Subject: electric rod cylinder with servo motor, 300 mm stroke

We build carton-handling machines and want to replace their size 63 air cylinders, because our customers now ask for free positioning. We need an electric rod cylinder with its own servo motor, about 2,000 a year.

It must give 2,000 N continuously and 2,500 N at peak, pushing and pulling, at up to 500 mm/s and 6 m/s². It lifts 120 kg or pushes 240 kg level. The load runs on our own guides, so the rod sees no side load. It should return to a taught position within 0.05 mm from the same side. With the power off it must hold the lifted load, and at power-up it must know its position without homing.

The unit bolts on by its front face to ISO 15552, size 63: four M8 on a 56.5 mm square and a 45 mm collar. The rod thread is M16 x 1.5, 32 mm long, with its shoulder 37 mm ahead of that face when retracted. Our magnetic switches for 5 mm T-slots must work on whichever side we can reach. The 460 V servo drive stands in a cabinet and has a 24 V brake output. Our cables end in two M23 connectors, one for power and brake, one for feedback.

Retracted, it may be 670 mm long over everything, 280 mm wide and 120 mm high. Two people fit it overhead, so please stay under 15 kg. The hall is dry, with paper dust: IP40. Our fixed guard encloses the whole axis. The plant will not grease it.

The maker is a cylinder works that machines and assembles in batches. It cannot wind motors or make rolling bearings, and its fitters work with hand tools and bench presses.

## Design

**What the rod has to do**

Lifting is the hard case. With about 1.5 kg of moving rod, 121.5 kg × (9.81 + 6) m/s² is 1,920 N. Pushing 240 kg level takes about 1,450 N plus guide friction. So 2,000 N sizes the motor's heat and 2,500 N sizes the structure.

A plain trapezoidal screw wastes about half its torque, so I take a ball screw. With 10 mm lead, 500 mm/s is 3,000 rpm, and 2,000 N needs 2,000 × 0.010 / 2π / 0.9 = 3.5 N m. A 5 mm lead would need 6,000 rpm. A 20 mm lead would need 7 N m and a bigger motor. The 20 x 10 screw is rated 11 kN, so at 2,000 N its nominal life is (11/2)³ = 166 million turns, or 1,660 km.

**Where the motor goes**

In line is simplest. But the cylinder measures 546 mm from its rear face to the rod's tip and the motor 211 mm, which makes 757 mm before any coupling. The limit is 670 mm. The motor therefore lies beside the barrel and drives through a belt. Above the barrel it would break the 120 mm height, so both axes lie level.

The axes are 122.5 mm apart. This gives a T5 belt of exactly 79 teeth on two 30-tooth pulleys. It also leaves 40 mm between drive cap and motor flange, where a tensioning jack can stand. The ratio is 1:1, since screw and motor already agree on speed.

With 4% lost in the belt, the motor gives 3.7 N m for 2,000 N and 4.6 N m for 2,500 N. The bought frameless kit is rated 4.2 N m and 1,300 W, which is 4.1 N m at 3,000 rpm, with 11 N m at peak. Lifting at 6 m/s² takes about 5.6 N m, turning masses included. The drive limits thrust to 2,500 N.

**Keeping the nut from turning**

The nut sits in an aluminium carrier that slides in the 63 mm barrel. A square rod would stop rotation but is hard to seal. Instead, two acetal keys run in keyways of the barrel. At 2,500 N the screw's 4.4 N m puts 67 N on each key at 33 mm radius, about 0.6 MPa on its flank. Play of 0.22 mm lets the rod turn 0.2° each way, which costs 0.01 mm of travel on reversal. Two split acetal rings guide the carrier.

The rod is 28 x 2 stainless tube, and the screw runs inside it. At the thread root 2,500 N gives 23 MPa. With the rod retracted, some 350 mm of screw would hang free beyond the nut at 3,000 rpm, so an acetal bush steadies the tip inside the rod.

Two 7202 angular-contact bearings, back to back in the drive cap, take thrust both ways. A locknut clamps their inner rings and a threaded retainer their outer rings.

**One extrusion, two caps, hollow bolts**

The barrel is a 6063 extrusion, because bore, keyways, bolt holes and eight T-slots then come with the profile. Both ends are bored to 63.5 H7, and the caps' spigots centre there, so bearings and rod bushes share an axis.

Tie rods the length of the barrel would only add mass, since the profile's corners take threads. Each cap is held instead by four hollow bolts, M8 into the barrel and tapped M8 in their heads. The front four are the ISO mounting threads. The rear four take the belt plate. At 14 N m each pulls 14 / (0.2 × 0.008) = 8.75 kN, so a cap is clamped with 35 kN against 2.5 kN of thrust. The seat under each head carries about 140 MPa. The threads start 4.5 mm below the front face, so mounting screws must be long enough.

At 2,000 a year I die-cast the two caps, the two motor shields and the belt cover in A380. Their ribs, wells and hollows would otherwise be long milling. The castings carry draft, and 0.6 mm of stock on the faces that are turned. The belt plate is a 40 mm slab with pockets, milled from 6061. In steel it would add more than 2 kg and break the mass limit.

**The belt stage**

At 2,500 N the belt pulls 4.42 N m / 23.9 mm = 185 N. The spans are set to at least 108 N, so the slack one keeps about 15 N. The motor shifts in slots 3 mm longer than their width. The jack pushes it until a span rings at 194 to 203 Hz, then its four screws are tightened.

Keyed pulleys would rattle on every reversal. Each pulley sits on a slit steel cone. An M30 x 1.5 nut at 70 N m pulls with about 11 kN and closes the cone on its shaft. The 12 mm screw journal then holds about 40 N m. Each cone's floor stops on its shaft's end, 40 mm behind the plate's face, so the pulleys line up without measuring. Pulleys are cut from toothed bar, so no teeth are hobbed.

The belt cover is a closed hood. The cones stand 21.5 mm out of the plate, and a flat cover, open round the hubs and at 9 mm key holes, would leave the belt room at IP20. The hood clears the cone ends by 2.5 mm. Six M4 screws hold it, and it comes off for work on the belt.

**Inside the motor**

The stator is shrunk into an extruded housing with 0.1 mm of interference. Some 0.03 to 0.04 mm remains at 100 °C, and a set screw locks it. The rotor is pressed on a short seat of the shaft. A 6204 bearing locates the shaft in front; a 6202 floats at the rear under a wave spring.

The 120 kg load turns the motor back with at most 1,177 N × 0.010 / 2π = 1.9 N m. A spring-applied 4.5 N m brake holds it. The absolute encoder counts 4,096 turns, and the stroke needs 30.

No cable moves. Power and brake leave by one angled M23 receptacle, feedback and the thermal switch by the other. The stator and brake leads pass beside the brake through silicone grommets. Their loops of slack beside the encoder let the pins be crimped outside the mouths. Earth has its own screw on a bare pad.

**Building and servicing it**

Carrier, nut, tip bush and rod go on the screw first. The screw then enters the drive cap, and locknut and retainer are tightened. The greased barrel slides over the keys, and the front cap closes it. The motor is built from its housing: stator, front shield with rotor, brake in open view, rear shield, encoder, connectors. Cylinder and motor are then screwed to the plate, followed by cones, pulleys, belt, hubs, nuts and cover.

For a new belt, cover, nuts and hubs come off and the motor is slackened. The sealed thrust bearings and 16 g of lithium grease in the cylinder are meant to last for life. So are the motor's two bearings, which are bought sealed and greased, since open ones would run dry.

**Check against the brief**

- Thrust 2,500 N at peak: met by calculation, 4.6 of 11 N m. 2,000 N continuously: not yet shown. 3.7 N m against 4.1 N m at full speed leaves out the drag of seals and bearings, which has to be worked out; motor heating to be tested.
- 500 mm/s and 6 m/s² with 120 kg lifted or 240 kg level: met by calculation, 5.6 of 11 N m lifting; level, 1,450 of 2,500 N leaves 1,050 N for guide friction.
- Stroke 300 mm: met, with 2 mm more before each bumper.
- Return within 0.05 mm: to be tested.
- Holding without power: met, 4.5 against 1.9 N m.
- Position at power-up: met, 30 of 4,096 turns.
- ISO face, rod thread, M23 connectors, 460 V and 24 V: met, with four M8 on 56.5 mm, a 45 mm collar, and M16 x 1.5 on a 32 mm stud, its shoulder 37 mm ahead.
- Switches on any side: slots on all four; the carrier magnet's field, estimated at 6 mT, is to be tested.
- Size: met, 613 x 252 x 106 mm over belt cover and connectors, of 670 x 280 x 120 mm.
- Mass: 13.6 kg by estimate, against 15 kg; to be weighed.
- IP40: designed for on cylinder, motor and belt room, which the hood closes; to be tested.
- No greasing: to be tested.
- 2,000 a year: processes chosen for it, not costed.
- Maker's means: motor kit and bearings are bought. Shrinking the stator in needs the housing at 150 °C; whether the works has an oven is an open question.

The brake sits on the motor side, so a broken belt drops a lifted load; the machine must prop it before anyone reaches under or slackens the belt. A brake on the screw would not spare the prop: the encoder sits on the motor and does not see the belt break, so a running drive would keep that brake open. The buyer has still to confirm the prop.

Other weak spots stay open. The bumpers absorb about 2 J, while 240 kg at full speed carries 30 J, so they suit homing speed only and the drive's limits must stop the rod. If those fail, stops on the buyer's guides must take the 30 J, some 26 J more from the turning masses, and the motor's push; he is yet to be asked for them. Under high loads the front face alone is a lean mounting, and a foot should also clamp the barrel. This need is missed: the foot's height, and a place where it leaves the switches free, depend on the buyer's frame and have still to be settled with him. The model doesn't have the foot.

design.py (build123d, millimetres) builds the pieces and their assembly, and ends with product, the parts list, where each made piece names the folder of its shop programs. Its other words: bodies: what moves as one, the first standing still; joins: how the copies of a body hold; joints: a tree, each at 0 in the pose drawn; stops: copies that meet at the end of a range; couples: gears, screws, belts and cables; cables: drawn only; order: each copy with the way it comes from, and how far; show: about six seconds of the product at work; stands: false if it is held, hung or bolted down; mounted: what a wall, door or bench holds; in_place: wound, tied or threaded where it sits; carries: the load of its use; yearly: how many are made in a year; spec: the ratings, loads, sizes and flows of such a product; drives: what moves each axis; tools: tool points with their payload; unit: two parts of one bought reducer or screw; tolerances: datums, sizes and fits that matter, by piece. Part 1 of 3:

FILE: design.py
"""Electric rod cylinder, size 63, 300 stroke, with a parallel brake servo motor.

The rod points along +y; y = 0 is the face of the belt plate that carries cylinder and motor.
Round pieces are built along their own z. Turned outlines are rows of (diameter, z, chamfer),
flat outlines rows of (x, y, corner radius).
"""

import math

from build123d import *


# ---- Layout
AXIS_Z = 53  # both axes above the floor
CENTRES = 122.5  # screw to motor
STROKE = 300
OVERTRAVEL = 2  # from each end of the stroke to its bumper
LEAD = 10
STOCK = 0.6  # on the machined faces of die castings
DRAFT = 0.8  # outer walls of die castings
CORE_DRAFT = 1.5
TAP_DRILL = {3: 2.5, 4: 3.3, 5: 4.2, 6: 5, 8: 6.8}
PITCH = {3: 0.5, 4: 0.7, 5: 0.8, 6: 1, 8: 1.25}

# ---- Barrel; bolt square, collar and rod thread to ISO 15552, size 63
FRAME = 75
BOLT_SQUARE = 56.5
LOBE_R = (FRAME - BOLT_SQUARE) / 2
BARREL_L = 407
# The maker's extrusion is drawn over a plug, which brings bore and keyways to H11
BARREL_BORE, BARREL_LEAD_IN = 63, 0.6
BARREL_SEAT_D, BARREL_SEAT_L, SPIGOT_PLAY = 63.5, 4.5, 0.03  # bored H7 at both ends: they centre the caps
BARREL_THREAD_L = 20
SLOT_X, SLOT_MOUTH, SLOT_LIP = 15.8, 5.2, 1.2  # T-slots for 5 mm cylinder switches
SLOT_W, SLOT_DEPTH = 6.6, 5
FLUTE_X, FLUTE_W, FLUTE_DEPTH = (22.5, 26.5), 2, 0.8
KEYWAY_W, KEYWAY_R = 10.3, 35
CORNERS = [(sx * BOLT_SQUARE / 2, sy * BOLT_SQUARE / 2) for sx, sy in ((1, 1), (-1, 1), (-1, -1), (1, -1))]

# ---- Caps
DRIVE_CAP_L = 36
FRONT_CAP_L = 34
SPIGOT_D, SPIGOT_BORE, SPIGOT_L, BUMPER_BOSS_D = BARREL_SEAT_D - SPIGOT_PLAY, 57, 4, 42.4  # into the barrel
BOLT_WELL_D, BOLT_WELL_L, BOLT_HOLE = 14, 24.5, 9  # cored, then counterbored and drilled
CAP_WALL, CAP_WEB, CAP_RIB, THRUST_BOSS_D = 2.5, 3.5, 2.5, 44
VENT_D, VENT_R = 4.5, 25.5
BREATHER_D, BREATHER_Z = 8, 18
COLLAR_D, COLLAR_L = 45, 25
NOSE_FLANGE_D, NOSE_FLANGE_L, NOSE_D, NOSE_L = 72, 3.5, 64, 23
NOSE_WEB = 12
SLOT_WAY_PLAY = 0.3  # the front cap's rim is notched at each T-slot, so that a switch slides in
BARREL_Y = DRIVE_CAP_L
FRONT_CAP_Y = BARREL_Y + BARREL_L
BOLT_HEAD_D, BOLT_HEAD_L, BOLT_SHANK_L = 13, 24, 26
BOLT_SOCKET_AF, BOLT_SOCKET_L, BOLT_THREAD_L, BOLT_DRILL_L = 8.2, 4, 17, 19.5

# ---- Thrust bearings, 7202
THRUST = (15, 35, 11)
THRUST_Y = 11
THRUST_END_Y = THRUST_Y + 2 * THRUST[2]
THRUST_SHOULDER_D = 30
RETAINER_THREAD, RETAINER_PITCH, RETAINER_THREAD_L = 38, 1, 8.5  # a ring nut of six turns, which 10 kN of clamp and thrust shear with 20 MPa
RETAINER_MINOR = RETAINER_THREAD - RETAINER_PITCH
INPUT_SPIGOT_D, INPUT_SPIGOT_L, INPUT_PLAY, RETAINER_GAP = 60, 7, 0.1, 1
RETAINER_BORE, PIN_HOLE_D, PIN_HOLE_L, PIN_HOLES = 29, 4, 6, 6
LOCKNUT_D, LOCKNUT_L = 25, 6

# ---- Ball screw, nut (flange to DIN 69051) and carrier
SCREW_D, SCREW_END_Y = 20, 450
INPUT_D, INPUT_L = 12, 40
INPUT_SOCKET_AF, INPUT_SOCKET_L = 6, 7  # a hexagon key holds the screw, through the tube socket that tightens its locknut
TIP_D, TIP_L = 12, 16
TIP_BUSH_D, TIP_BUSH_L, TIP_BUSH_WALL, TIP_PLAY, TIP_AIR_D, TIP_AIR_HOLES = 23.6, 12, 1.7, 0.2, 1.8, 6
NUT_D, NUT_L, NUT_FLANGE_D, NUT_FLANGE_L, NUT_FLATS, NUT_PCD = 36, 38, 58, 10, 44, 47
NUT_ANGLES = (0, 45, 135, 180, 225, 315)
BUMPER_D, BUMPER_BORE, BUMPER_L, BUMPER_SEAT, FRONT_BUMPER_SEAT = 36, 29, 12, 3, 9
BEAD_D, BEAD_L, BEAD_GROOVE_D, BEAD_GROOVE_L = 37.2, 1.4, 37.4, 1.6
BUMPER_Y = DRIVE_CAP_L + SPIGOT_L - BUMPER_SEAT
CARRIER_Y = BUMPER_Y + BUMPER_L + OVERTRAVEL + NUT_FLANGE_L
CARRIER_D = 62
CARRIER_L = FRONT_CAP_Y - SPIGOT_L + FRONT_BUMPER_SEAT - BUMPER_L - OVERTRAVEL - STROKE - CARRIER_Y
NUT_ROOM_L, CARRIER_WEB, CARRIER_WEB_BORE, NUT_THREAD_L = NUT_L + 2, 3, 24, 13
RING_D, RING_BORE, RING_W, RING_GAP, RING_LEAD_IN = 62.75, 59.7, 7.8, 3, 0.4
RING_GATE_FLAT = 0.5  # opposite the split: it sinks the gate below the running face
RING_GROOVE_W, CARRIER_LAND = 8, 2.5
RING_GROOVE_Z = (CARRIER_LAND, CARRIER_L - CARRIER_LAND - RING_GROOVE_W)
# The ring magnet is poled along the axis: one field peak, of about 6 mT, passes each of the eight T-slots.
MAGNET_D, MAGNET_BORE, MAGNET_L, MAGNET_GAP, MAGNET_GROOVE_W = 61, 53, 5, 1, 5.2
MAGNET_Z = RING_GROOVE_Z[1] - CARRIER_LAND - MAGNET_GROOVE_W
# The keys are pressed into their pockets and have 0.22 of play in the keyways, 0.2 degrees each way at the rod. Their greased flanks bear 0.45 MPa at 2000 N.
KEY_L, KEY_W, KEY_H, KEY_R, KEY_PRESS, KEY_END_PLAY = 40, 10, 8.7, 3.5, 0.08, 0.1
KEY_WALL, KEY_CORES, KEY_EDGE = 2.5, 3, 0.3
KEY_FLOOR_R, KEY_Z = 26, (RING_GROOVE_Z[0] + RING_GROOVE_W + MAGNET_Z) / 2
AIR_X, AIR_W, AIR_FLOOR, AIR_HOLE_D, AIR_HOLE_Z = 12, 6, 21.5, 4, NUT_L - 0.5

# ---- Rod
ROD_D, ROD_BORE, ROD_PLAY = 28, 24, 0.05
ROD_Y = CARRIER_Y + NUT_ROOM_L + CARRIER_WEB
ROD_THREAD_L = CARRIER_Y + CARRIER_L - ROD_Y
ROD_SHOULDER_Y = FRONT_CAP_Y + FRONT_CAP_L + 37
ROD_END_BODY_L, ROD_END_FLATS, ROD_END_FLATS_L = 9, 24, 7
ROD_L = ROD_SHOULDER_Y - ROD_END_BODY_L - ROD_Y
PLUG_THREAD, PLUG_L, FINE_PITCH = 25, 27, 1
STUD_D, STUD_PITCH, STUD_L = 16, 1.5, 32
BUSH_D, BUSH_L, BUSHES, BUSH_Z = 32, 20, 2, FRONT_BUMPER_SEAT - SPIGOT_L  # ISO 3547
BUSH_END_Z = BUSH_Z + BUSHES * BUSH_L
WIPER_D, WIPER_L, WIPER_GROOVE_L, WIPER_LIP_D, WIPER_LIP_L = 38, 7, 7.5, 35, 2
WIPER_Z = FRONT_CAP_L + COLLAR_L - WIPER_LIP_L - WIPER_GROOVE_L
LAND_D = 30  # between bush and wiper

# ---- Belt plate; its z runs rearward from the face that carries cylinder and motor
PLATE_X0, PLATE_X1, PLATE_T = -42.5, 183, 40
PLATE_H0, PLATE_H1, PLATE_CORNER, PLATE_EDGE = 100, 2 * AXIS_Z, 1, 0.4
SCOOP_X0, SCOOP_X1, SCOOP_R = 42, 83, 60
POCKET_X0, POCKET_X1, POCKET_H, POCKET_R, PLATE_FLOOR = -28, CENTRES + 29, 62, 10, 12
PULLEY_WAY_D, MOTOR_WAY_W, TRAVEL = 56, 54, 3  # the motor slides by TRAVEL to tension the belt
SPIGOT_SEAT_L, PILOT_SEAT_L, PILOT_PLAY = 8.5, 3.5, 0.1
CYLINDER_WELL_D, CYLINDER_SEAT = 15, 4
MOTOR_WELL_W, MOTOR_SEAT, MOTOR_SLOT_W = 14, 8.5, 6.6
COVER_X0, COVER_X1, COVER_H, COVER_R, COVER_T, COVER_PLAY = -40, 180, 88, 7, 4, 0.3
HOOD_X0, HOOD_X1, HOOD_H, HOOD_R, HOOD_L, HOOD_WALL = -27, CENTRES + 28.5, 54, 26, 28, 2.5  # the cover's room for hubs and nuts, 2.5 clear of the cones
COVER_SCREWS = [(-34, 16), (-34, -16), (48, 37.5), (48, -37.5), (173, 37.5), (173, -37.5)]
COVER_THREAD_L = 10

# ---- Belt stage: T5 belt on pulleys of 30 teeth
BELT_PITCH, BELT_W, TEETH = 5, 20, 30
BELT_TEETH = round(2 * CENTRES / BELT_PITCH) + TEETH
PITCH_R = TEETH * BELT_PITCH / (2 * math.pi)
PULLEY_D, PULLEY_L, PULLEY_Y = 46.9, 25, -10
GAP_W, GAP_DEPTH, GAP_ANGLE, GAP_TIP_R, GAP_ROOT_R = 2.96, 1.25, 50, 0.6, 0.4  # T5 tooth gap to DIN 7721-2, the low-backlash form SE
PULLER_THREAD, PULLER_THREAD_L, PULLER_PCD, PULLER_HOLES = 3, 8, 38, 3  # under the hub: they take the screws of a puller
FLANGE_D, FLANGE_BORE, FLANGE_L, FLANGE_PRESS = 52, 40, 3, 0.05
TAPER_BIG, TAPER_SMALL, TAPER_L = 34.5, 31, 23
# The jam nut's 70 N m pull the cone with 11 kN; its jaws then pass 40 N m on the screw and 55 on the motor.
TAPER_PRESS, CONE_PRESS = 0.04, 0.02  # the squeeze with the nut tight, drawn as oversize on cone and shaft
CONE_SLIT_W, CONE_SLIT_L, CONE_RELIEF_D, CONE_SOCKET_AF, CONE_SOCKET_L, CONE_LEAD_IN = 1.5, 36, 19.5, 19, 10, 0.6
CONE_DEPTH, CONE_WEB, CONE_WEB_BORE = INPUT_L + PULLEY_Y, 3, 7.5  # each cone's floor stops on its shaft's end, which puts both pulleys in line
# what stands in the cover's hood
HUB_D, HUB_L = 50, 16
JAM_THREAD, JAM_PITCH, JAM_AF, JAM_L = 30, 1.5, 36, 8
CONE_L = PULLEY_L + HUB_L + JAM_L + 2.5
CONE_THREAD_Z = PULLEY_L + HUB_L - 1.5

# ---- Motor: pilot 80, four M6 on a 100 circle, shaft 16 x 40
MOTOR_W, MOTOR_FLANGE_L, MOTOR_FLANGE_R = 89.4, 10, 3
PILOT_D, PILOT_L, MOTOR_PCD = 80, 3, 100
MOTOR_BOLTS = [(MOTOR_PCD / 2 * math.cos(math.radians(a)), MOTOR_PCD / 2 * math.sin(math.radians(a))) for a in (45, 135, 225, 315)]
HOUSING_L, NOTCH, NOTCH_R = 167, 29.5, 6
BAND_X, RIDGE_X, RIDGE_DROP, GROOVE_X, GROOVE_DEPTH = 11.5, 16.2, 1.4, 20.8, 3.5
HOUSING_BORE, STATOR_D, SHIELD_SEAT_D, SHIELD_SPIGOT_L, SHIELD_PLAY = 72, 75, 76, 4, 0.04
SHIELD_RING_BORE, HOUSING_THREAD_L = 69.6, 11
FRONT_SCREWS = [(sx * 38.8, sy * 24.5) for sx in (1, -1) for sy in (1, -1)]
REAR_SCREWS = [(sx * 25, sy * 33.8) for sx in (1, -1) for sy in (1, -1)]
SCREW_WELL_D, SCREW_HOLE_D, FRONT_SEAT_Z, REAR_SEAT_Z = 7.4, 4.6, 4.5, 12
REAR_SHIELD_Y = MOTOR_FLANGE_L + HOUSING_L
REAR_SHIELD_L, REAR_WEB = 30, 5
BLOCK_X, BLOCK_H, LOBE_X, BEVEL_Y = 16, 80, -31.2, 16.5  # outline of the rear shield
GASKET_T, GASKET_FITTED, REAR_COVER_T = 1, 0.85, 3  # squeezed by the cover's screws at 0.6 N m
REAR_COVER_SCREWS = [(40, 0), (0, 40), (-40, 0), (0, -40)]
REAR_COVER_THREAD_L = 8
LABEL_W, LABEL_L, LABEL_T, LABEL_R, LABEL_Y = 22, 38, 0.2, 3, 146.5

# ---- Inside the motor
FRONT_BEARING, FRONT_BEARING_Y = (20, 47, 14), 9
REAR_BEARING, REAR_BEARING_Y = (15, 35, 11), 163
SEAT_PRESS = 0.01  # k5
SEAL_D, SEAL_L, SEAL_SEAT_L, SEAL_NOSE_D = 35, 7, 7.3, 17.7
SEAL_Y = SEAL_SEAT_L - SEAL_L - PILOT_L
STATOR_Y, STACK_L, STATOR_BORE, WINDING_D, WINDING_L, STATOR_SLOTS = 42, 76, 44, 69.5, 12, 12
STATOR_SHRINK = 0.1  # the housing takes it at 150 C; 0.04 are left when it runs at 100 C
STATOR_SCREW, STATOR_SCREW_L, STATOR_GROOVE_W, STATOR_GROOVE_R = 5, 8, 5.2, 36.3  # a set screw in the underside stops the stator turning
ROTOR_D, ROTOR_BORE, POLES = 42.8, 22, 8
ROTOR_PLAY, ROTOR_PRESS, ROTOR_SEAT_L = 0.02, 0.04, 20  # the rotor, bored H7, slides up to a short seat, ground h5, and is pressed home
OUTPUT_D, OUTPUT_L, SHAFT_COLLAR_D, SHAFT_END_Y = 16, INPUT_L, 25, 181
BRAKE_D, BRAKE_L, BRAKE_END_Y, BRAKE_PCD, BRAKE_BORE, BRAKE_HUB_D = 62, 28, 162, 52, 20, 30
BRAKE_PLATE, BRAKE_DISC, BRAKE_ARMATURE, BRAKE_GAP, BRAKE_HUB_L = 3, 4, 3.8, 0.2, 16
BRAKE_Y = BRAKE_END_Y - BRAKE_L
BRAKE_SCREWS = [(BRAKE_PCD / 2 * math.cos(math.radians(a)), BRAKE_PCD / 2 * math.sin(math.radians(a))) for a in (0, 120, 240)]
BRAKE_BOSS_D, BRAKE_GRIP = 12, 6
BRAKE_PILOT_D, BRAKE_PILOT_L, BRAKE_RECESS_L = 40, 2.5, 3  # the rear shield centres the brake in a recess, H7
BRAKE_HUB_Z, BRAKE_HUB_PLAY, BRAKE_KEY_PLAY, BRAKE_LEAD_IN, BRAKE_FLOAT = 1, 0.03, 0.04, 0.4, 0.5  # the hub floats on its key, behind a shoulder of the shaft
SHAFT_KEY, SHAFT_KEY_L, SHAFT_KEY_DEPTH, SHAFT_KEY_Y = 6, 14, 3.5, BRAKE_Y + 9
WAVE_H, WAVE_PRESS, WAVE_T, WAVE_BORE, WAVE_D = 1.7, 0.2, 0.4, 29, 34.6
WINDOW_R, WINDOW_W, WINDOW_ANGLE, WINDOW_ARC = 28.6, 8.6, 41, 28
GROMMET_WALL, GROMMET_LIP = 1, 1
ENCODER_D, ENCODER_Y, ENCODER_L, ENCODER_EAR_R, ENCODER_EAR_T = 48, 185, 20, 31, 0.5
ENCODER_TAPER_D, ENCODER_TAPER_L, ENCODER_SCREW_Y, ENCODER_THREAD_L = 9.25, 9, 197, 12
ENCODER_PLUG = (13, -12, 198.5)
EARTH_X, EARTH_TURN = -29.5, 72
EARTH_PAD_D, EARTH_PAD_H, EARTH_SPOT_D = 10, 1, 11  # a cast pad for the terminal, spot-faced and kept free of paint
LUG_W, LUG_T, LUG_L, LUG_HOLE, LUG_TUBE, LUG_BORE, LUG_CRIMP_L = 8, 1.6, 18, 4.3, 4.2, 2.6, 7
EARTH_WASHER, SPRING_WASHER = (4.3, 9, 0.8), (4.6, 7.6, 0.9)
# DIN 471 and 472 rings: thickness, groove diameter, groove width, lug, ring width, plier hole, gap
CLIP_12, CLIP_20 = (1, 11.5, 1.1, 3.3, 1.8, 1.7, 3.3), (1.2, 19, 1.3, 4, 2.6, 2, 3.6)
CLIP_35, CLIP_47 = (1.5, 37, 1.6, 5.4, 3.4, 2.5, 5.5), (1.75, 49.5, 1.85, 6.4, 4.4, 2.5, 7.3)
REAR_CLIP_Y = REAR_BEARING_Y + REAR_BEARING[2] + WAVE_H

# ---- Angled M23 receptacles on the motor's outer side; their mouths face the plate
PORT_Y, PORT_SPAN, PORT_D, PORT_SCREWS = 194, 40, 17, 19.8
PORT_FLANGE, PORT_FLANGE_T, PORT_NECK_D, PORT_NECK_H = 25.5, 3.5, 21, 12.5
ELBOW_W, ELBOW_AXIS, ELBOW_NOSE, ELBOW_BACK = 25, 29.8, 19, 13.5
ELBOW_BOX_W, ELBOW_BOX_L, ELBOW_BOX_R = 23, 24, 3
ELBOW_BORE, LINER_BORE, PORT_SPIGOT_L, PORT_GRIP = 19, 15.4, 4, 0.04
PORT_RING_BORE, PORT_RING_CORD, PORT_GROOVE_W, PORT_GROOVE_DEPTH = 19, 1.5, 2, 1.2  # O-ring under the flange
SLEEVE_D, SLEEVE_BORE, SLEEVE_L = 23, 20, 19.5
INSERT_Z, INSERT_L, PIN_TAIL, PIN_L = 4, 9, 3, 20
POWER_PINS = [(5.5, a) for a in (270, 330, 30, 90)]  # radius, angle: U, V, W, earth
BRAKE_PINS = [(6, a) for a in (130, 165, 195, 230)]
FEEDBACK_PINS = [(0, 0), *[(3.2, 72 * k) for k in range(5)], *[(6.4, 360 * k / 11) for k in range(11)]]

LOW = (Align.CENTER, Align.CENTER, Align.MIN)


# ======================================================================== sketch helpers
def polar(radius, angle):
    return radius * math.cos(math.radians(angle)), radius * math.sin(math.radians(angle))


def slope(length, angle):
    return length * math.tan(math.radians(angle))


def chamfered(rows):
    """The (diameter, z) corners of a turned outline, with its chamfers cut."""
    points = []
    for k, (d, z, *chamfer_size) in enumerate(rows):
        if not any(chamfer_size):
            points.append((d, z))
            continue
        for other in (rows[k - 1], rows[(k + 1) % len(rows)]):
            part = chamfer_size[0] / math.hypot((other[0] - d) / 2, other[1] - z)
            points.append((d + (other[0] - d) * part, z + (other[1] - z) * part))
    return points


def half_section(rows):
    """A turned outline as a face to revolve about z."""
    return Face(Wire.make_polygon([(d / 2, 0, z) for d, z in chamfered(rows)]))


def outline(rows, z=0.0):
    """A flat outline with rounded corners, as a face that looks along +z."""
    if sum(a[0] * b[1] - b[0] * a[1] for a, b in zip(rows, rows[1:] + rows[:1])) < 0:
        rows = rows[::-1]
    arcs = []
    for k, (x, y, radius) in enumerate(rows):
        corner = Vector(x, y, z)
        before, after = [(Vector(row[0], row[1], z) - corner).normalized() for row in (rows[k - 1], rows[(k + 1) % len(rows)])]
        half = math.radians(before.get_angle(after)) / 2
        reach = radius / math.tan(half)
        arcs.append((corner + before * reach, corner + (before + after).normalized() * (radius / math.sin(half) - radius), corner + after * reach))
    edges = []
    for arc, following in zip(arcs, arcs[1:] + arcs[:1]):
        edges += [Edge.make_three_point_arc(*arc), Edge.make_line(arc[2], following[0])]
    return Face(Wire(edges))


def four_sides(eighth, corner):
    """A square-symmetric outline from the rows of half its top face, which run from the corner to the middle."""
    top = [corner, *eighth, *[(-x, y, r) for x, y, r in eighth[::-1]]]
    rows = []
    for _ in range(4):
        rows += top
        top = [(-y, x, r) for x, y, r in top]
    return rows


def both_halves(upper):
    return upper + [(x, -y, r) for x, y, r in upper[::-1]]


def tapped(d, z, length, way, drilled=None):
    """A tapped hole from z along way (+1 or -1): the thread at its major diameter, then the tap drill with its point."""
    drilled = drilled or length + 3 * PITCH[d]
    core = TAP_DRILL[d]
    rows = [(0, 0), (d, 0), (d, length), (core, length), (core, drilled), (0, drilled + slope(core / 2, 20))]
    return Solid.revolve(half_section([(dia, z + way * deep) for dia, deep in rows]), 360, Axis.Z)


def cored_well(well_d, hole_d, mouth, seat, end):
    """A cast screw well from mouth to seat, and its hole on to end; both are drafted."""
    rows = [(0, mouth), (well_d + slope(2 * abs(seat - mouth), 1), mouth), (well_d, seat), (hole_d + slope(2 * abs(end - seat), 1), seat), (hole_d, end), (0, end)]
    return Solid.revolve(half_section(rows), 360, Axis.Z)


def cored_bolt_well(mouth, seat, end):
    """The well of a hollow bolt as cast, with stock on its walls and seat."""
    return cored_well(BOLT_WELL_D - 3 * STOCK, BOLT_HOLE - 2 * STOCK, mouth, seat + math.copysign(STOCK, mouth - seat), end)


# ======================================================================== cylinder
def barrel_rows():
    top, floor = FRAME / 2, FRAME / 2 - SLOT_DEPTH
    eighth = []
    for x in FLUTE_X[::-1]:
        eighth += [(x + FLUTE_W / 2, top, 0.5), (x, top - FLUTE_DEPTH, 0.5), (x - FLUTE_W / 2, top, 0.5)]
    flank = [(SLOT_MOUTH / 2, top, 0.4), (SLOT_MOUTH / 2, top - SLOT_LIP, 0.3), (SLOT_W / 2, top - SLOT_LIP, 0.3), (SLOT_W / 2, floor, 1)]
    eighth += [(SLOT_X + x, y, r) for x, y, r in flank] + [(SLOT_X - x, y, r) for x, y, r in flank[::-1]]
    return four_sides(eighth, (top, top, LOBE_R))


def barrel_section():
    with BuildSketch() as section:
        add(outline(barrel_rows()))
        Circle(BARREL_BORE / 2, mode=Mode.SUBTRACT)
        RectangleRounded(KEYWAY_W, 2 * KEYWAY_R, 0.5, mode=Mode.SUBTRACT)
        with Locations(*CORNERS):
            Circle(TAP_DRILL[8] / 2, mode=Mode.SUBTRACT)
    return section.sketch


def make_barrel():
    with BuildPart() as barrel:
        extrude(barrel_section(), amount=BARREL_L)
        with Locations(*[(x, y, z) for x, y in CORNERS for z in (0, BARREL_L - BARREL_THREAD_L)]):
            Cylinder(4, BARREL_THREAD_L, align=LOW, mode=Mode.SUBTRACT)
        seat = [(0, 0), (BARREL_SEAT_D + 2 * BARREL_LEAD_IN, 0), (BARREL_SEAT_D, BARREL_LEAD_IN), (BARREL_SEAT_D, BARREL_SEAT_L), (0, BARREL_SEAT_L)]
        for rows in (seat, [(d, BARREL_L - z) for d, z in seat]):
            revolve(half_section(rows), Axis.Z, mode=Mode.SUBTRACT)
    return barrel.part


def drive_cap_casting():
    parting, top, floor = DRIVE_CAP_L + STOCK, DRIVE_CAP_L + SPIGOT_L + STOCK, DRIVE_CAP_L - CAP_WEB
    inset = slope(parting + STOCK, DRAFT)
    with BuildPart() as cap:
        with BuildSketch(Plane.XY.offset(parting)):
            RectangleRounded(FRAME, FRAME, LOBE_R)
        extrude(amount=-parting - STOCK, taper=DRAFT)
        # two rings toward the barrel: its spigot, and the wall of the bumper's seat
        revolve(half_section([(SPIGOT_D + 1.2, parting), (SPIGOT_D + 0.8, top), (SPIGOT_BORE, top), (SPIGOT_BORE - 0.5, parting + 0.7), (SPIGOT_BORE - 1.9, parting)]), Axis.Z)
        revolve(half_section([(BUMPER_BOSS_D + 1.9, parting), (BUMPER_BOSS_D + 0.5, parting + 0.7), (BUMPER_BOSS_D, top), (0, top), (0, parting)]), Axis.Z)
        with BuildSketch(Plane.XY.offset(-STOCK)) as pockets:  # between wall, bosses and ribs
            Rectangle(*[FRAME - 2 * inset - 2 * CAP_WALL] * 2)
            Circle(THRUST_BOSS_D / 2, mode=Mode.SUBTRACT)
            with Locations(*CORNERS):
                Circle(LOBE_R, mode=Mode.SUBTRACT)
            for angle in (45, -45):
                Rectangle(2 * FRAME, CAP_RIB, rotation=angle, mode=Mode.SUBTRACT)
            add([face for face in pockets.faces() if face.area < 50], mode=Mode.SUBTRACT)
            fillet(pockets.vertices(), 2.5)
        extrude(amount=floor + STOCK, taper=CORE_DRAFT, mode=Mode.SUBTRACT)
        fillet([edge for edge in cap.edges() if abs(edge.center().Z - floor) < 0.01], 1)
        core = [(0, -STOCK), (RETAINER_MINOR - 0.6, -STOCK), (RETAINER_MINOR - 1.4, THRUST_Y - 1), (THRUST[1] - 0.6, THRUST_Y - 1), (THRUST[1] - 1.6, THRUST_END_Y - STOCK),
                (THRUST_SHOULDER_D - 0.7, THRUST_END_Y - STOCK), (THRUST_SHOULDER_D - 1.1, parting), (THRUST_SHOULDER_D - 0.9, top - BUMPER_SEAT),
                (BUMPER_D - 1.2, top - BUMPER_SEAT), (BUMPER_D - 0.8, top), (0, top)]
        revolve(half_section(core), Axis.Z, mode=Mode.SUBTRACT)
        with Locations(*CORNERS):
            add(cored_bolt_well(-STOCK, BOLT_WELL_L, parting), mode=Mode.SUBTRACT)
        with Locations((0, VENT_R, floor - 1)):  # lets the barrel breathe into the lowest pocket
            Cone(VENT_D / 2 + 0.25, VENT_D / 2, parting - floor + 1, align=LOW, mode=Mode.SUBTRACT)
    return cap.part


# machined faces, as they are cut from the side of the plate and from the side of the barrel
DRIVE_CAP_BORE = [(RETAINER_MINOR + 3, 0), (RETAINER_MINOR, 0, 0.6), (RETAINER_MINOR, THRUST_Y - 1.2), (THRUST[1], THRUST_Y), (THRUST[1], THRUST_END_Y),
                  (THRUST_SHOULDER_D, THRUST_END_Y, 0.3), (THRUST_SHOULDER_D, BUMPER_Y)]
DRIVE_CAP_RECESS = [(BUMPER_D + 3, DRIVE_CAP_L + SPIGOT_L), (BUMPER_D, DRIVE_CAP_L + SPIGOT_L, 0.5), (BUMPER_D, BUMPER_Y), (THRUST_SHOULDER_D, BUMPER_Y)]
DRIVE_CAP_SPIGOT = [(SPIGOT_D - 3, DRIVE_CAP_L + SPIGOT_L), (SPIGOT_D, DRIVE_CAP_L + SPIGOT_L, 0.6), (SPIGOT_D, DRIVE_CAP_L), (1.5 * FRAME, DRIVE_CAP_L)]


def make_drive_cap():
    with BuildPart() as cap:
        add(drive_cap_casting())
        revolve(half_section([(1.5 * FRAME, 0), *DRIVE_CAP_BORE, *DRIVE_CAP_RECESS[-2::-1], *DRIVE_CAP_SPIGOT]), Axis.Z, mode=Mode.INTERSECT)
        Cylinder(RETAINER_THREAD / 2, RETAINER_THREAD_L, align=LOW, mode=Mode.SUBTRACT)
        with Locations((0, 0, BUMPER_Y)):
            Cylinder(BEAD_GROOVE_D / 2, BEAD_GROOVE_L, align=LOW, mode=Mode.SUBTRACT)
        with Locations(*CORNERS):
            Cylinder(BOLT_WELL_D / 2, BOLT_WELL_L, align=LOW, mode=Mode.SUBTRACT)
            Cylinder(BOLT_HOLE / 2, DRIVE_CAP_L, align=LOW, mode=Mode.SUBTRACT)
        with BuildSketch(Plane.XZ.offset(-FRAME / 2)):  # breather, on the underside
            with Locations((0, BREATHER_Z)):
                Circle(BREATHER_D / 2)
        extrude(amount=6, mode=Mode.SUBTRACT)
    return cap.part


def front_cap_casting():
    face, tip, rear = FRONT_CAP_L + STOCK, FRONT_CAP_L + COLLAR_L + STOCK, -SPIGOT_L - STOCK
    with BuildPart() as cap:
        body = [(0, rear), (SPIGOT_D + 0.8, rear), (SPIGOT_D + 1.2, -STOCK), (NOSE_FLANGE_D, -STOCK), (NOSE_FLANGE_D - 0.4, NOSE_FLANGE_L, 0.8), (NOSE_D, NOSE_FLANGE_L, 1),
                (NOSE_D - 0.8, NOSE_L, 2), (COLLAR_D + 3, face - 1), (COLLAR_D + 1.6, face + 1), (COLLAR_D + 0.6, tip), (0, tip)]
        revolve(half_section(body), Axis.Z)
        with BuildSketch(Plane.XY.offset(NOSE_FLANGE_L)):  # ways into the T-slots
            with PolarLocations(FRAME / 2, 4):
                with Locations((0, SLOT_X), (0, -SLOT_X)):
                    RectangleRounded(2 * (SLOT_DEPTH + SLOT_WAY_PLAY), SLOT_W + 2 * SLOT_WAY_PLAY, 1)
        extrude(amount=-NOSE_FLANGE_L - STOCK, taper=CORE_DRAFT, mode=Mode.SUBTRACT)
        with BuildSketch(Plane.XY.offset(-STOCK)):  # webs out to the lobes
            with PolarLocations(BOLT_SQUARE / 2, 4, 45):
                Rectangle(BOLT_SQUARE * (math.sqrt(2) - 1), NOSE_WEB)
        extrude(amount=face + STOCK, taper=4)
        with Locations(*[(x, y, -STOCK) for x, y in CORNERS]):
            Cone(LOBE_R, LOBE_R - slope(face + STOCK, DRAFT), face + STOCK, align=LOW)
        hollow = [(BUMPER_D + 5, rear), (SPIGOT_BORE, rear), (SPIGOT_BORE - 1.8, NOSE_L - 1.5, 1.5), (BUMPER_D + 9, FRONT_CAP_L - 5.5), (BUMPER_D + 6.6, FRONT_CAP_L - 5.5, 0.4)]
        revolve(half_section(hollow), Axis.Z, mode=Mode.SUBTRACT)
        core = [(0, rear), (BUMPER_D - 0.8, rear), (BUMPER_D - 1.2, BUSH_Z - STOCK), (BUSH_D - 0.5, BUSH_Z - STOCK), (BUSH_D - 1.7, BUSH_END_Z - STOCK), (LAND_D - 0.9, BUSH_END_Z - STOCK),
                (LAND_D - 1.3, WIPER_Z + STOCK), (WIPER_LIP_D - 1.3, WIPER_Z + STOCK), (WIPER_LIP_D - 0.6, tip), (0, tip)]
        revolve(half_section(core), Axis.Z, mode=Mode.SUBTRACT)
        with Locations(*CORNERS):
            add(cored_bolt_well(face, FRONT_CAP_L - BOLT_WELL_L, -STOCK), mode=Mode.SUBTRACT)
    return cap.part


FRONT_CAP_TIP = FRONT_CAP_L + COLLAR_L
FRONT_CAP_SPIGOT = [(SPIGOT_D - 3, -SPIGOT_L), (SPIGOT_D, -SPIGOT_L, 0.6), (SPIGOT_D, 0), (1.5 * FRAME, 0)]
FRONT_CAP_BORE = [(BUMPER_D + 3, -SPIGOT_L), (BUMPER_D, -SPIGOT_L, 0.5), (BUMPER_D, BUSH_Z), (BUSH_D, BUSH_Z, 0.5), (BUSH_D, BUSH_END_Z), (LAND_D, BUSH_END_Z), (LAND_D, WIPER_Z)]
FRONT_CAP_COLLAR = [(COLLAR_D - 4, FRONT_CAP_TIP), (COLLAR_D, FRONT_CAP_TIP, 1), (COLLAR_D, FRONT_CAP_L), (1.5 * FRAME, FRONT_CAP_L)]
FRONT_CAP_MOUTH = [(WIPER_LIP_D + 3, FRONT_CAP_TIP), (WIPER_LIP_D, FRONT_CAP_TIP, 0.5), (WIPER_LIP_D, WIPER_Z), (LAND_D, WIPER_Z)]


def make_front_cap():
    with BuildPart() as cap:
        add(front_cap_casting())
        revolve(half_section([*FRONT_CAP_SPIGOT[::-1], *FRONT_CAP_BORE, *FRONT_CAP_MOUTH[-2::-1], *FRONT_CAP_COLLAR]), Axis.Z, mode=Mode.INTERSECT)
        with Locations((0, 0, WIPER_Z)):
            Cylinder(WIPER_D / 2, WIPER_GROOVE_L, align=LOW, mode=Mode.SUBTRACT)
        with Locations((0, 0, BUSH_Z - BEAD_GROOVE_L)):
            Cylinder(BEAD_GROOVE_D / 2, BEAD_GROOVE_L, align=LOW, mode=Mode.SUBTRACT)
        with Locations(*[(x, y, FRONT_CAP_L) for x, y in CORNERS]):
            CounterBoreHole(BOLT_HOLE / 2, BOLT_WELL_D / 2, BOLT_WELL_L, FRONT_CAP_L)
    return cap.part


BOLT_HEAD = [(8, 0), (BOLT_HEAD_D, 0, 0.2), (BOLT_HEAD_D, BOLT_HEAD_L, 0.4), (0, BOLT_HEAD_L)]


def make_hollow_bolt():
    """Holds a cap to the barrel; the M8 thread in its head is the cylinder's mounting thread."""
    with BuildPart() as bolt:
        revolve(half_section([(0, -BOLT_SHANK_L), (8, -BOLT_SHANK_L, 0.8), *BOLT_HEAD]), Axis.Z)
        with BuildSketch(Plane.XY.offset(BOLT_HEAD_L)):
            RegularPolygon(BOLT_SOCKET_AF / 2, 6, major_radius=False)
        extrude(amount=-BOLT_SOCKET_L, mode=Mode.SUBTRACT)
        add(tapped(8, BOLT_HEAD_L, BOLT_THREAD_L, -1, BOLT_DRILL_L), mode=Mode.SUBTRACT)
    return bolt.part


RETAINER_BACK = -RETAINER_GAP - INPUT_SPIGOT_L
RETAINER_RELIEF = (36.4, -RETAINER_GAP, 2 * RETAINER_PITCH - RETAINER_GAP)  # diameter, from, to
RETAINER_THREAD_END = RETAINER_THREAD_L - 0.5
RETAINER_OUTSIDE = [(RETAINER_BORE, THRUST_Y), (THRUST[1] - 0.4, THRUST_Y, 0.3), (THRUST[1] - 0.4, RETAINER_THREAD_END), (RETAINER_THREAD, RETAINER_THREAD_END, 0.7), (RETAINER_THREAD, -RETAINER_GAP),
                    (INPUT_SPIGOT_D - INPUT_PLAY, -RETAINER_GAP, 0.5), (INPUT_SPIGOT_D - INPUT_PLAY, RETAINER_BACK, 0.8), (RETAINER_BORE, RETAINER_BACK)]


def relief(d, z0, z1, mouth=0.0):
    """A groove down to diameter d, to revolve and cut."""
    outside = max(d + 8, mouth + 1)
    return half_section([(d, z0), (outside, z0), (outside, z1), (d, z1)])


def make_bearing_retainer():
    """Clamps the outer rings of the thrust bearings; its collar is the spigot that centres the cylinder."""
    with BuildPart() as retainer:
        revolve(half_section(RETAINER_OUTSIDE), Axis.Z)
        revolve(relief(*RETAINER_RELIEF), Axis.Z, mode=Mode.SUBTRACT)
        with Locations((0, 0, RETAINER_BACK + INPUT_SPIGOT_L / 2)):  # for a pin spanner
            with PolarLocations(INPUT_SPIGOT_D / 2, PIN_HOLES):
                Cylinder(PIN_HOLE_D / 2, 2 * PIN_HOLE_L, rotation=(0, 90, 0), mode=Mode.SUBTRACT)
    return retainer.part


CARRIER_OUTSIDE = [(CARRIER_D - 4, 0), (CARRIER_D, 0, 0.8), (CARRIER_D, CARRIER_L, 0.8), (CARRIER_D - 4, CARRIER_L)]
CARRIER_NUT_BORE = [(NUT_D + 3, 0), (NUT_D, 0, 0.6), (NUT_D, NUT_ROOM_L), (CARRIER_WEB_BORE, NUT_ROOM_L), (CARRIER_WEB_BORE, NUT_ROOM_L + CARRIER_WEB)]
CARRIER_RELIEF = (ROD_D + 0.4, CARRIER_L - ROD_THREAD_L, CARRIER_L - ROD_THREAD_L + 2)


def make_nut_carrier():
    with BuildPart() as carrier:
        d, z0, z1 = CARRIER_RELIEF
        revolve(half_section([*CARRIER_OUTSIDE, (ROD_D, CARRIER_L), (ROD_D, z1), (d, z1), (d, z0), *CARRIER_NUT_BORE[::-1]]), Axis.Z)
        for z in RING_GROOVE_Z:
            revolve(relief(RING_BORE, z, z + RING_GROOVE_W), Axis.Z, mode=Mode.SUBTRACT)
        revolve(relief(MAGNET_BORE, MAGNET_Z, MAGNET_Z + MAGNET_GROOVE_W, CARRIER_D), Axis.Z, mode=Mode.SUBTRACT)
        with Locations(*[polar(NUT_PCD / 2, angle) for angle in NUT_ANGLES]):
            add(tapped(6, 0, NUT_THREAD_L, 1), mode=Mode.SUBTRACT)
        for side in (1, -1):  # top and bottom are alike: key pocket and air channel
            face = Plane(origin=(0, 0, 0), x_dir=(side, 0, 0), z_dir=(0, side, 0))
            with BuildSketch(face.offset(KEY_FLOOR_R)):
                with Locations((0, -KEY_Z)):
                    RectangleRounded(KEY_W, KEY_L, KEY_R)
            with BuildSketch(face.offset(AIR_FLOOR)):
                with Locations((AIR_X, -CARRIER_L / 2)):
                    Rectangle(AIR_W, CARRIER_L)
            extrude(amount=10, mode=Mode.SUBTRACT)
            with BuildSketch(face):  # vents the inside of the rod
                with Locations((AIR_X, -AIR_HOLE_Z)):
                    Circle(AIR_HOLE_D / 2)
            extrude(amount=AIR_FLOOR, mode=Mode.SUBTRACT)
    return carrier.part


def make_guide_ring():
    lean, flat = slope(RING_W, 0.5), RING_GATE_FLAT - RING_D / 2
    with BuildPart() as ring:  # split, so that it springs into its groove; drafted from the middle
        revolve(half_section([(RING_BORE + lean, 0), (RING_D - lean, 0, RING_LEAD_IN), (RING_D, RING_W / 2), (RING_D - lean, RING_W, RING_LEAD_IN), (RING_BORE + lean, RING_W), (RING_BORE, RING_W / 2)]), Axis.Z)
        with BuildSketch(Plane.YZ):
            Polygon((RING_GAP / 2 + lean, 0), (RING_GAP / 2, RING_W / 2), (RING_GAP / 2 + lean, RING_W), (-RING_GAP / 2 - lean, RING_W), (-RING_GAP / 2, RING_W / 2), (-RING_GAP / 2 - lean, 0), align=None)
        extrude(amount=RING_D, mode=Mode.SUBTRACT)
        with BuildSketch(Plane.XZ):
            Polygon((-RING_D, 0), (flat + lean / 2, 0), (flat, RING_W / 2), (flat + lean / 2, RING_W), (-RING_D, RING_W), align=None)
        extrude(amount=RING_D / 2, both=True, mode=Mode.SUBTRACT)
    return ring.part


def make_guide_key():
    pitch = (KEY_L - KEY_WALL) / KEY_CORES
    with BuildPart() as key:  # its flanks grip and guide, so they have no draft; it shrinks away from them in the mould
        with BuildSketch():
            RectangleRounded(KEY_L - 2 * KEY_END_PLAY, KEY_W + KEY_PRESS, KEY_R + KEY_END_PLAY)
        extrude(amount=KEY_H)
        chamfer(key.edges().group_by(Axis.Z)[0] + key.edges().group_by(Axis.Z)[-1], KEY_EDGE)
        with BuildSketch():
            with GridLocations(pitch, 0, KEY_CORES, 1):
                RectangleRounded(pitch - KEY_WALL, KEY_W - 2 * KEY_WALL, 1.5)
        extrude(amount=KEY_H - KEY_WALL, taper=1, mode=Mode.SUBTRACT)
        fillet([edge for edge in key.edges() if abs(edge.center().Z - KEY_H + KEY_WALL) < 0.01], 1)
    return key.part


TIP_AIR_R = (TIP_BUSH_D + TIP_D) / 4


def make_tip_bush():
    """Steadies the free end of the screw inside the rod."""
    lean, floor = slope(2 * TIP_BUSH_L, 0.7), TIP_BUSH_L - 2
    with BuildPart() as bush:
        revolve(half_section([(TIP_D + TIP_PLAY + lean, 0), (TIP_D + 2 * TIP_BUSH_WALL, 0), (TIP_D + 2 * TIP_BUSH_WALL + lean, floor), (TIP_BUSH_D - 2 * TIP_BUSH_WALL - lean, floor),
                              (TIP_BUSH_D - 2 * TIP_BUSH_WALL, 0), (TIP_BUSH_D, 0), (TIP_BUSH_D - lean, TIP_BUSH_L, 0.5), (TIP_D + TIP_PLAY, TIP_BUSH_L)]), Axis.Z)
        with Locations((0, 0, floor)):
            with PolarLocations(TIP_AIR_R, TIP_AIR_HOLES):
                Cone(TIP_AIR_D / 2, TIP_AIR_D / 2 - 0.1, TIP_BUSH_L - floor, align=LOW, mode=Mode.SUBTRACT)
    return bush.part


def make_bumper():
    """Takes a run-on at homing speed, and gives 1.5 under the peak thrust."""
    with BuildPart() as bumper:  # its bead snaps into a groove of the cap
        revolve(half_section([(BUMPER_BORE + 0.5, 0), (BEAD_D, 0, 0.8), (BEAD_D, BEAD_L), (BUMPER_D, BEAD_L), (BUMPER_D - 0.6, BUMPER_L, 0.5), (BUMPER_BORE, BUMPER_L, 0.5)]), Axis.Z)
    return bumper.part


ROD_GROUND_D, ROD_GROUND_Z, ROD_SOCKET_Z, ROD_CHAMFERS = ROD_D - ROD_PLAY, ROD_THREAD_L + 1, ROD_L - PLUG_L - 2, (0.6, 0.3)


def make_rod():
    with BuildPart() as rod:
        revolve(half_section([(ROD_BORE, 0), (ROD_D, 0, ROD_CHAMFERS[0]), (ROD_D, ROD_GROUND_Z), (ROD_GROUND_D, ROD_GROUND_Z), (ROD_GROUND_D, ROD_L, ROD_CHAMFERS[1]),
                              (PLUG_THREAD, ROD_L), (PLUG_THREAD, ROD_SOCKET_Z), (ROD_BORE, ROD_SOCKET_Z)]), Axis.Z)
    return rod.part


ROD_END_D = ROD_D - 0.2
ROD_END_STUD = [(0, ROD_END_BODY_L + STUD_L), (STUD_D, ROD_END_BODY_L + STUD_L, 1.2), (STUD_D, ROD_END_BODY_L), (ROD_END_D - 1.6, ROD_END_BODY_L), (ROD_END_D, ROD_END_BODY_L - 2.5), (ROD_END_D, 0)]
ROD_END_PLUG = [(0, -PLUG_L), (PLUG_THREAD, -PLUG_L, 0.8), (PLUG_THREAD, 0), (ROD_END_D, 0)]
STUD_RELIEF = (13.7, ROD_END_BODY_L, ROD_END_BODY_L + 3)
PLUG_RELIEF = (23.4, -2, 0)


def make_rod_end():
    with BuildPart() as end:
        revolve(half_section([*ROD_END_STUD, *ROD_END_PLUG[-2::-1]]), Axis.Z)
        for groove in (STUD_RELIEF, PLUG_RELIEF):
            revolve(relief(*groove), Axis.Z, mode=Mode.SUBTRACT)
        with Locations(*[(side * (ROD_END_FLATS / 2 + 2), 0, ROD_END_BODY_L - ROD_END_FLATS_L) for side in (1, -1)]):
            Box(4, ROD_D, ROD_END_FLATS_L, align=LOW, mode=Mode.SUBTRACT)
    return end.part


# ======================================================================== belt stage
PLATE_MOTOR_BOLTS = [(CENTRES + x, y) for x, y in MOTOR_BOLTS]


def plate_outline():
    with BuildSketch() as plate:
        with BuildLine():
            Polyline((PLATE_X0, 0), (PLATE_X0, PLATE_H0 / 2), (SCOOP_X0, PLATE_H0 / 2))
            RadiusArc((SCOOP_X0, PLATE_H0 / 2), (SCOOP_X1, PLATE_H1 / 2), -SCOOP_R)
            Polyline((SCOOP_X1, PLATE_H1 / 2), (PLATE_X1, PLATE_H1 / 2), (PLATE_X1, 0))
            mirror(about=Plane.XZ)
        make_face()
        ends = plate.vertices().group_by(Axis.X)
        fillet([corner for corner in ends[0] + ends[-1] if abs(corner.Y) > 1], PLATE_CORNER)
    return plate.sketch


def make_belt_plate():
    rebate = PLATE_T - COVER_T
    with BuildPart() as plate:
        extrude(plate_outline(), amount=PLATE_T)
        chamfer(plate.edges().group_by(Axis.Z)[0] + plate.edges().group_by(Axis.Z)[-1], PLATE_EDGE)
        # front: seats of the cylinder's spigot and of the motor's pilot, and ways for the pulleys
        Cylinder(INPUT_SPIGOT_D / 2, SPIGOT_SEAT_L, align=LOW, mode=Mode.SUBTRACT)
        with BuildSketch():
            with Locations((CENTRES, 0)):
                SlotCenterToCenter(TRAVEL, PILOT_D + PILOT_PLAY)
        extrude(amount=PILOT_SEAT_L, mode=Mode.SUBTRACT)
        chamfer([edge for wire in plate.faces().sort_by(Axis.Z)[0].inner_wires() for edge in wire.edges()], PLATE_EDGE)
        with BuildSketch():
            Circle(PULLEY_WAY_D / 2)
            with Locations((CENTRES, 0)):
                SlotCenterToCenter(TRAVEL, MOTOR_WAY_W)
            with Locations(*CORNERS):
                Circle(BOLT_HOLE / 2)
            with Locations(*PLATE_MOTOR_BOLTS):
                SlotCenterToCenter(TRAVEL, MOTOR_SLOT_W)
        extrude(amount=rebate, mode=Mode.SUBTRACT)
        # rear: belt pocket, wells that sink the screw heads below the belt, rebate for the cover
        with BuildSketch(Plane.XY.offset(PLATE_FLOOR)):
            with Locations(((POCKET_X0 + POCKET_X1) / 2, 0)):
                RectangleRounded(POCKET_X1 - POCKET_X0, POCKET_H, POCKET_R)
        with BuildSketch(Plane.XY.offset(CYLINDER_SEAT)):
            with Locations(*CORNERS):
                Circle(CYLINDER_WELL_D / 2)
        with BuildSketch(Plane.XY.offset(MOTOR_SEAT)):
            with Locations(*PLATE_MOTOR_BOLTS):
                SlotCenterToCenter(TRAVEL, MOTOR_WELL_W)
        with BuildSketch(Plane.XY.offset(rebate)):
            with Locations(((COVER_X0 + COVER_X1) / 2, 0)):
                RectangleRounded(COVER_X1 - COVER_X0 + 2 * COVER_PLAY, COVER_H + 2 * COVER_PLAY, COVER_R + COVER_PLAY)
        extrude(amount=PLATE_T, mode=Mode.SUBTRACT)
        with Locations(*COVER_SCREWS):
            add(tapped(4, rebate, COVER_THREAD_L, -1), mode=Mode.SUBTRACT)
    return plate.part


SINK = {3: (3.4, 6.8), 4: (4.5, 9.1)}  # clearance hole and countersink for ISO 10642


def make_belt_cover():
    """A closed hood over belt, hubs and nuts; it comes off for work on them."""
    with BuildPart() as cover:  # die-cast, with its mouth toward the plate
        with BuildSketch():
            with Locations(((COVER_X0 + COVER_X1) / 2, 0)):
                RectangleRounded(COVER_X1 - COVER_X0, COVER_H, COVER_R)
        extrude(amount=COVER_T, taper=DRAFT)
        for wall, mode in ((HOOD_WALL, Mode.ADD), (0, Mode.SUBTRACT)):
            with BuildSketch():
                with Locations(((HOOD_X0 + HOOD_X1) / 2, 0)):
                    RectangleRounded(HOOD_X1 - HOOD_X0 + 2 * wall, HOOD_H + 2 * wall, HOOD_R + wall)
            extrude(amount=HOOD_L + wall, taper=CORE_DRAFT, mode=mode)
            fillet([edge for edge in cover.edges() if abs(edge.center().Z - HOOD_L - wall) < 0.1], 1.5)
        fillet([edge for edge in cover.edges() if abs(edge.center().Z - COVER_T) < 0.1], 0.6)
        with Locations(*[(x, y, COVER_T) for x, y in COVER_SCREWS]):
            CounterSinkHole(SINK[4][0] / 2, SINK[4][1] / 2, counter_sink_angle=90)
    return cover.part


def toothed_bar_section():
    """T5 toothed bar, with a tooth on +x."""
    mouth = math.sqrt(PULLEY_D**2 - GAP_W**2) / 2
    floor = PULLEY_D / 2 - GAP_DEPTH
    with BuildSketch() as section:
        Circle(PULLEY_D / 2)
        with PolarLocations(0, TEETH, 180 / TEETH):
            Polygon(*[(r, side * (GAP_W / 2 + slope(r - mouth, GAP_ANGLE / 2))) for r, side in ((floor, -1), (mouth + 0.5, -1), (mouth + 0.5, 1), (floor, 1))], align=None, mode=Mode.SUBTRACT)
        corners = sorted(section.vertices(), key=lambda corner: math.hypot(corner.X, corner.Y))
        fillet(corners[: 2 * TEETH], GAP_ROOT_R)
        fillet([corner for corner in section.vertices() if abs(math.hypot(corner.X, corner.Y) - PULLEY_D / 2) < 0.001 and abs(corner.Y) > 0.1], GAP_TIP_R)
    return section.sketch


PULLEY_SEAT = [(FLANGE_BORE - 2, 0), (FLANGE_BORE + FLANGE_PRESS, 0, 0.4), (FLANGE_BORE + FLANGE_PRESS, FLANGE_L), (PULLEY_D + 1, FLANGE_L)]
PULLEY_BORE = [(TAPER_BIG, 0), (TAPER_SMALL, PULLEY_L)]
PULLER_PLACES = [polar(PULLER_PCD / 2, 360 * k / PULLER_HOLES) for k in range(PULLER_HOLES)]


def make_pulley():
    with BuildPart() as pulley:
        extrude(toothed_bar_section(), amount=PULLEY_L)
        revolve(half_section([*PULLEY_SEAT, (PULLEY_D + 1, PULLEY_L), *PULLEY_BORE[::-1]]), Axis.Z, mode=Mode.INTERSECT)
        with Locations(*PULLER_PLACES):
            add(tapped(PULLER_THREAD, PULLEY_L, PULLER_THREAD_L, -1), mode=Mode.SUBTRACT)
    return pulley.part


FLANGE_OUTSIDE = [(PULLEY_D + 0.6, FLANGE_L), (FLANGE_D, FLANGE_L - 0.6), (FLANGE_D, 0)]
FLANGE_INSIDE = [(FLANGE_BORE + 3, FLANGE_L), (FLANGE_BORE, FLANGE_L, 0.4), (FLANGE_BORE, 0)]


def make_pulley_flange():
    with BuildPart() as flange:  # flared toward the belt
        revolve(half_section([*FLANGE_OUTSIDE, *FLANGE_INSIDE[::-1]]), Axis.Z)
    return flange.part

HUB_ROWS = [(TAPER_SMALL, 0, 0.5), (HUB_D, 0, 0.3), (HUB_D, HUB_L, 0.6), (TAPER_SMALL, HUB_L, 0.5)]


def make_spacer_hub():
    """Carries the jam nut's thrust to the pulley, and is the belt's rear flange."""
    with BuildPart() as hub:
        revolve(half_section(HUB_ROWS), Axis.Z)
    return hub.part


JAM_CORNER_D = JAM_AF / math.cos(math.radians(30))
JAM_BEVEL_D, JAM_BEVEL = JAM_CORNER_D - 2.5, 30


def make_jam_nut():
    drop = slope(2, JAM_BEVEL)
    with BuildPart() as nut:
        with BuildSketch():
            RegularPolygon(JAM_AF / 2, 6, major_radius=False)
        extrude(amount=JAM_L)
        revolve(half_section([(JAM_THREAD, 0), (JAM_BEVEL_D, 0), (JAM_BEVEL_D + 4, drop), (JAM_BEVEL_D + 4, JAM_L - drop), (JAM_BEVEL_D, JAM_L), (JAM_THREAD, JAM_L)]), Axis.Z, mode=Mode.INTERSECT)
    return nut.part


CONE_TAPER_END = TAPER_BIG + TAPER_PRESS - (TAPER_BIG - TAPER_SMALL) * TAPER_L / PULLEY_L
CONE_RELIEF = (27.7, CONE_THREAD_Z - 3, CONE_THREAD_Z)
CONE_OUTSIDE = [(CONE_RELIEF_D, CONE_L), (JAM_THREAD, CONE_L, 1), (JAM_THREAD, CONE_RELIEF[1]), (TAPER_SMALL - 0.1, CONE_RELIEF[1]), (TAPER_SMALL - 0.1, TAPER_L + 0.5), (CONE_TAPER_END, TAPER_L), (TAPER_BIG + TAPER_PRESS, 0)]


def clamping_cone(bore):
    """It is pushed home on the shaft's end. The jam nut then draws the pulley on to it, and its four jaws close on the shaft."""
    with BuildPart() as cone:
        web = [(CONE_WEB_BORE, CONE_DEPTH), (CONE_WEB_BORE, CONE_DEPTH + CONE_WEB), (CONE_RELIEF_D, CONE_DEPTH + CONE_WEB)]
        revolve(half_section([*CONE_OUTSIDE, (bore, 0, CONE_LEAD_IN), (bore, CONE_DEPTH), *web]), Axis.Z)
        revolve(relief(*CONE_RELIEF), Axis.Z, mode=Mode.SUBTRACT)
        with BuildSketch():
            for angle in (0, 90):
                Rectangle(2 * TAPER_BIG, CONE_SLIT_W, rotation=angle)
        extrude(amount=CONE_SLIT_L, mode=Mode.SUBTRACT)
        with BuildSketch(Plane.XY.offset(CONE_L)):  # a hexagon key holds it while the nut is tightened
            RegularPolygon(CONE_SOCKET_AF / 2, 6, major_radius=False)
        extrude(amount=-CONE_SOCKET_L, mode=Mode.SUBTRACT)
    return cone.part


def make_motor_cone():
    return clamping_cone(OUTPUT_D)


def make_screw_cone():
    return clamping_cone(INPUT_D)


# ======================================================================== motor
def housing_rows():
    top = MOTOR_W / 2
    eighth = [(NOTCH, top, 1.5), (GROOVE_X, top, 0.8), (GROOVE_X - 0.7, top - GROOVE_DEPTH, 0.8), (RIDGE_X + 0.5, top - GROOVE_DEPTH, 0.8), (RIDGE_X, top - RIDGE_DROP, 0.8), (BAND_X, top, 1)]
    return four_sides(eighth, (NOTCH, NOTCH, NOTCH_R))


def housing_section():
    with BuildSketch() as section:
        add(outline(housing_rows()))
        Circle(HOUSING_BORE / 2, mode=Mode.SUBTRACT)
    return section.sketch


STATOR_Z = STATOR_Y - MOTOR_FLANGE_L
STATOR_SCREW_Z = STATOR_Z + STACK_L / 2
HOUSING_FRONT_BORE = [(SHIELD_SEAT_D + 3, 0), (SHIELD_SEAT_D, 0, 0.5), (SHIELD_SEAT_D, SHIELD_SPIGOT_L + 1), (HOUSING_BORE, SHIELD_SPIGOT_L + 1)]
HOUSING_REAR_BORE = [(SHIELD_SEAT_D + 3, HOUSING_L), (SHIELD_SEAT_D, HOUSING_L, 0.5), (SHIELD_SEAT_D, STATOR_Z + STACK_L + 2), (STATOR_D, STATOR_Z + STACK_L), (STATOR_D, STATOR_Z), (HOUSING_BORE, STATOR_Z)]


def make_motor_housing():
    with BuildPart() as housing:
        extrude(housing_section(), amount=HOUSING_L)
        revolve(half_section([(1.5 * MOTOR_W, 0), *HOUSING_FRONT_BORE, *HOUSING_REAR_BORE[::-1], (1.5 * MOTOR_W, HOUSING_L)]), Axis.Z, mode=Mode.INTERSECT)
        with Locations(*FRONT_SCREWS):
            add(tapped(4, 0, HOUSING_THREAD_L, 1), mode=Mode.SUBTRACT)
        with Locations(*REAR_SCREWS):
            add(tapped(4, HOUSING_L, HOUSING_THREAD_L, -1), mode=Mode.SUBTRACT)
        with BuildSketch(Plane.XZ):
            with Locations((0, STATOR_SCREW_Z)):
                Circle(STATOR_SCREW / 2)
        extrude(amount=-MOTOR_W / 2, mode=Mode.SUBTRACT)
    return housing.part


FRONT_CLIP_Y = FRONT_BEARING_Y + FRONT_BEARING[2]
FRONT_BOSS_D, FRONT_BOSS_END, FRONT_WEB = 55, FRONT_CLIP_Y + 5.5, 4
FLANGE_POCKETS = [[(7, 42), (29.5, 42), (29.5, 31)], [(42, 7), (42, 18.7), (36.5, 18.7)]]  # in each corner
SEAL_STOP_D, BEARING_STOP_D, BEARING_STOP_Y = 30, 40, FRONT_BEARING_Y - 2.5
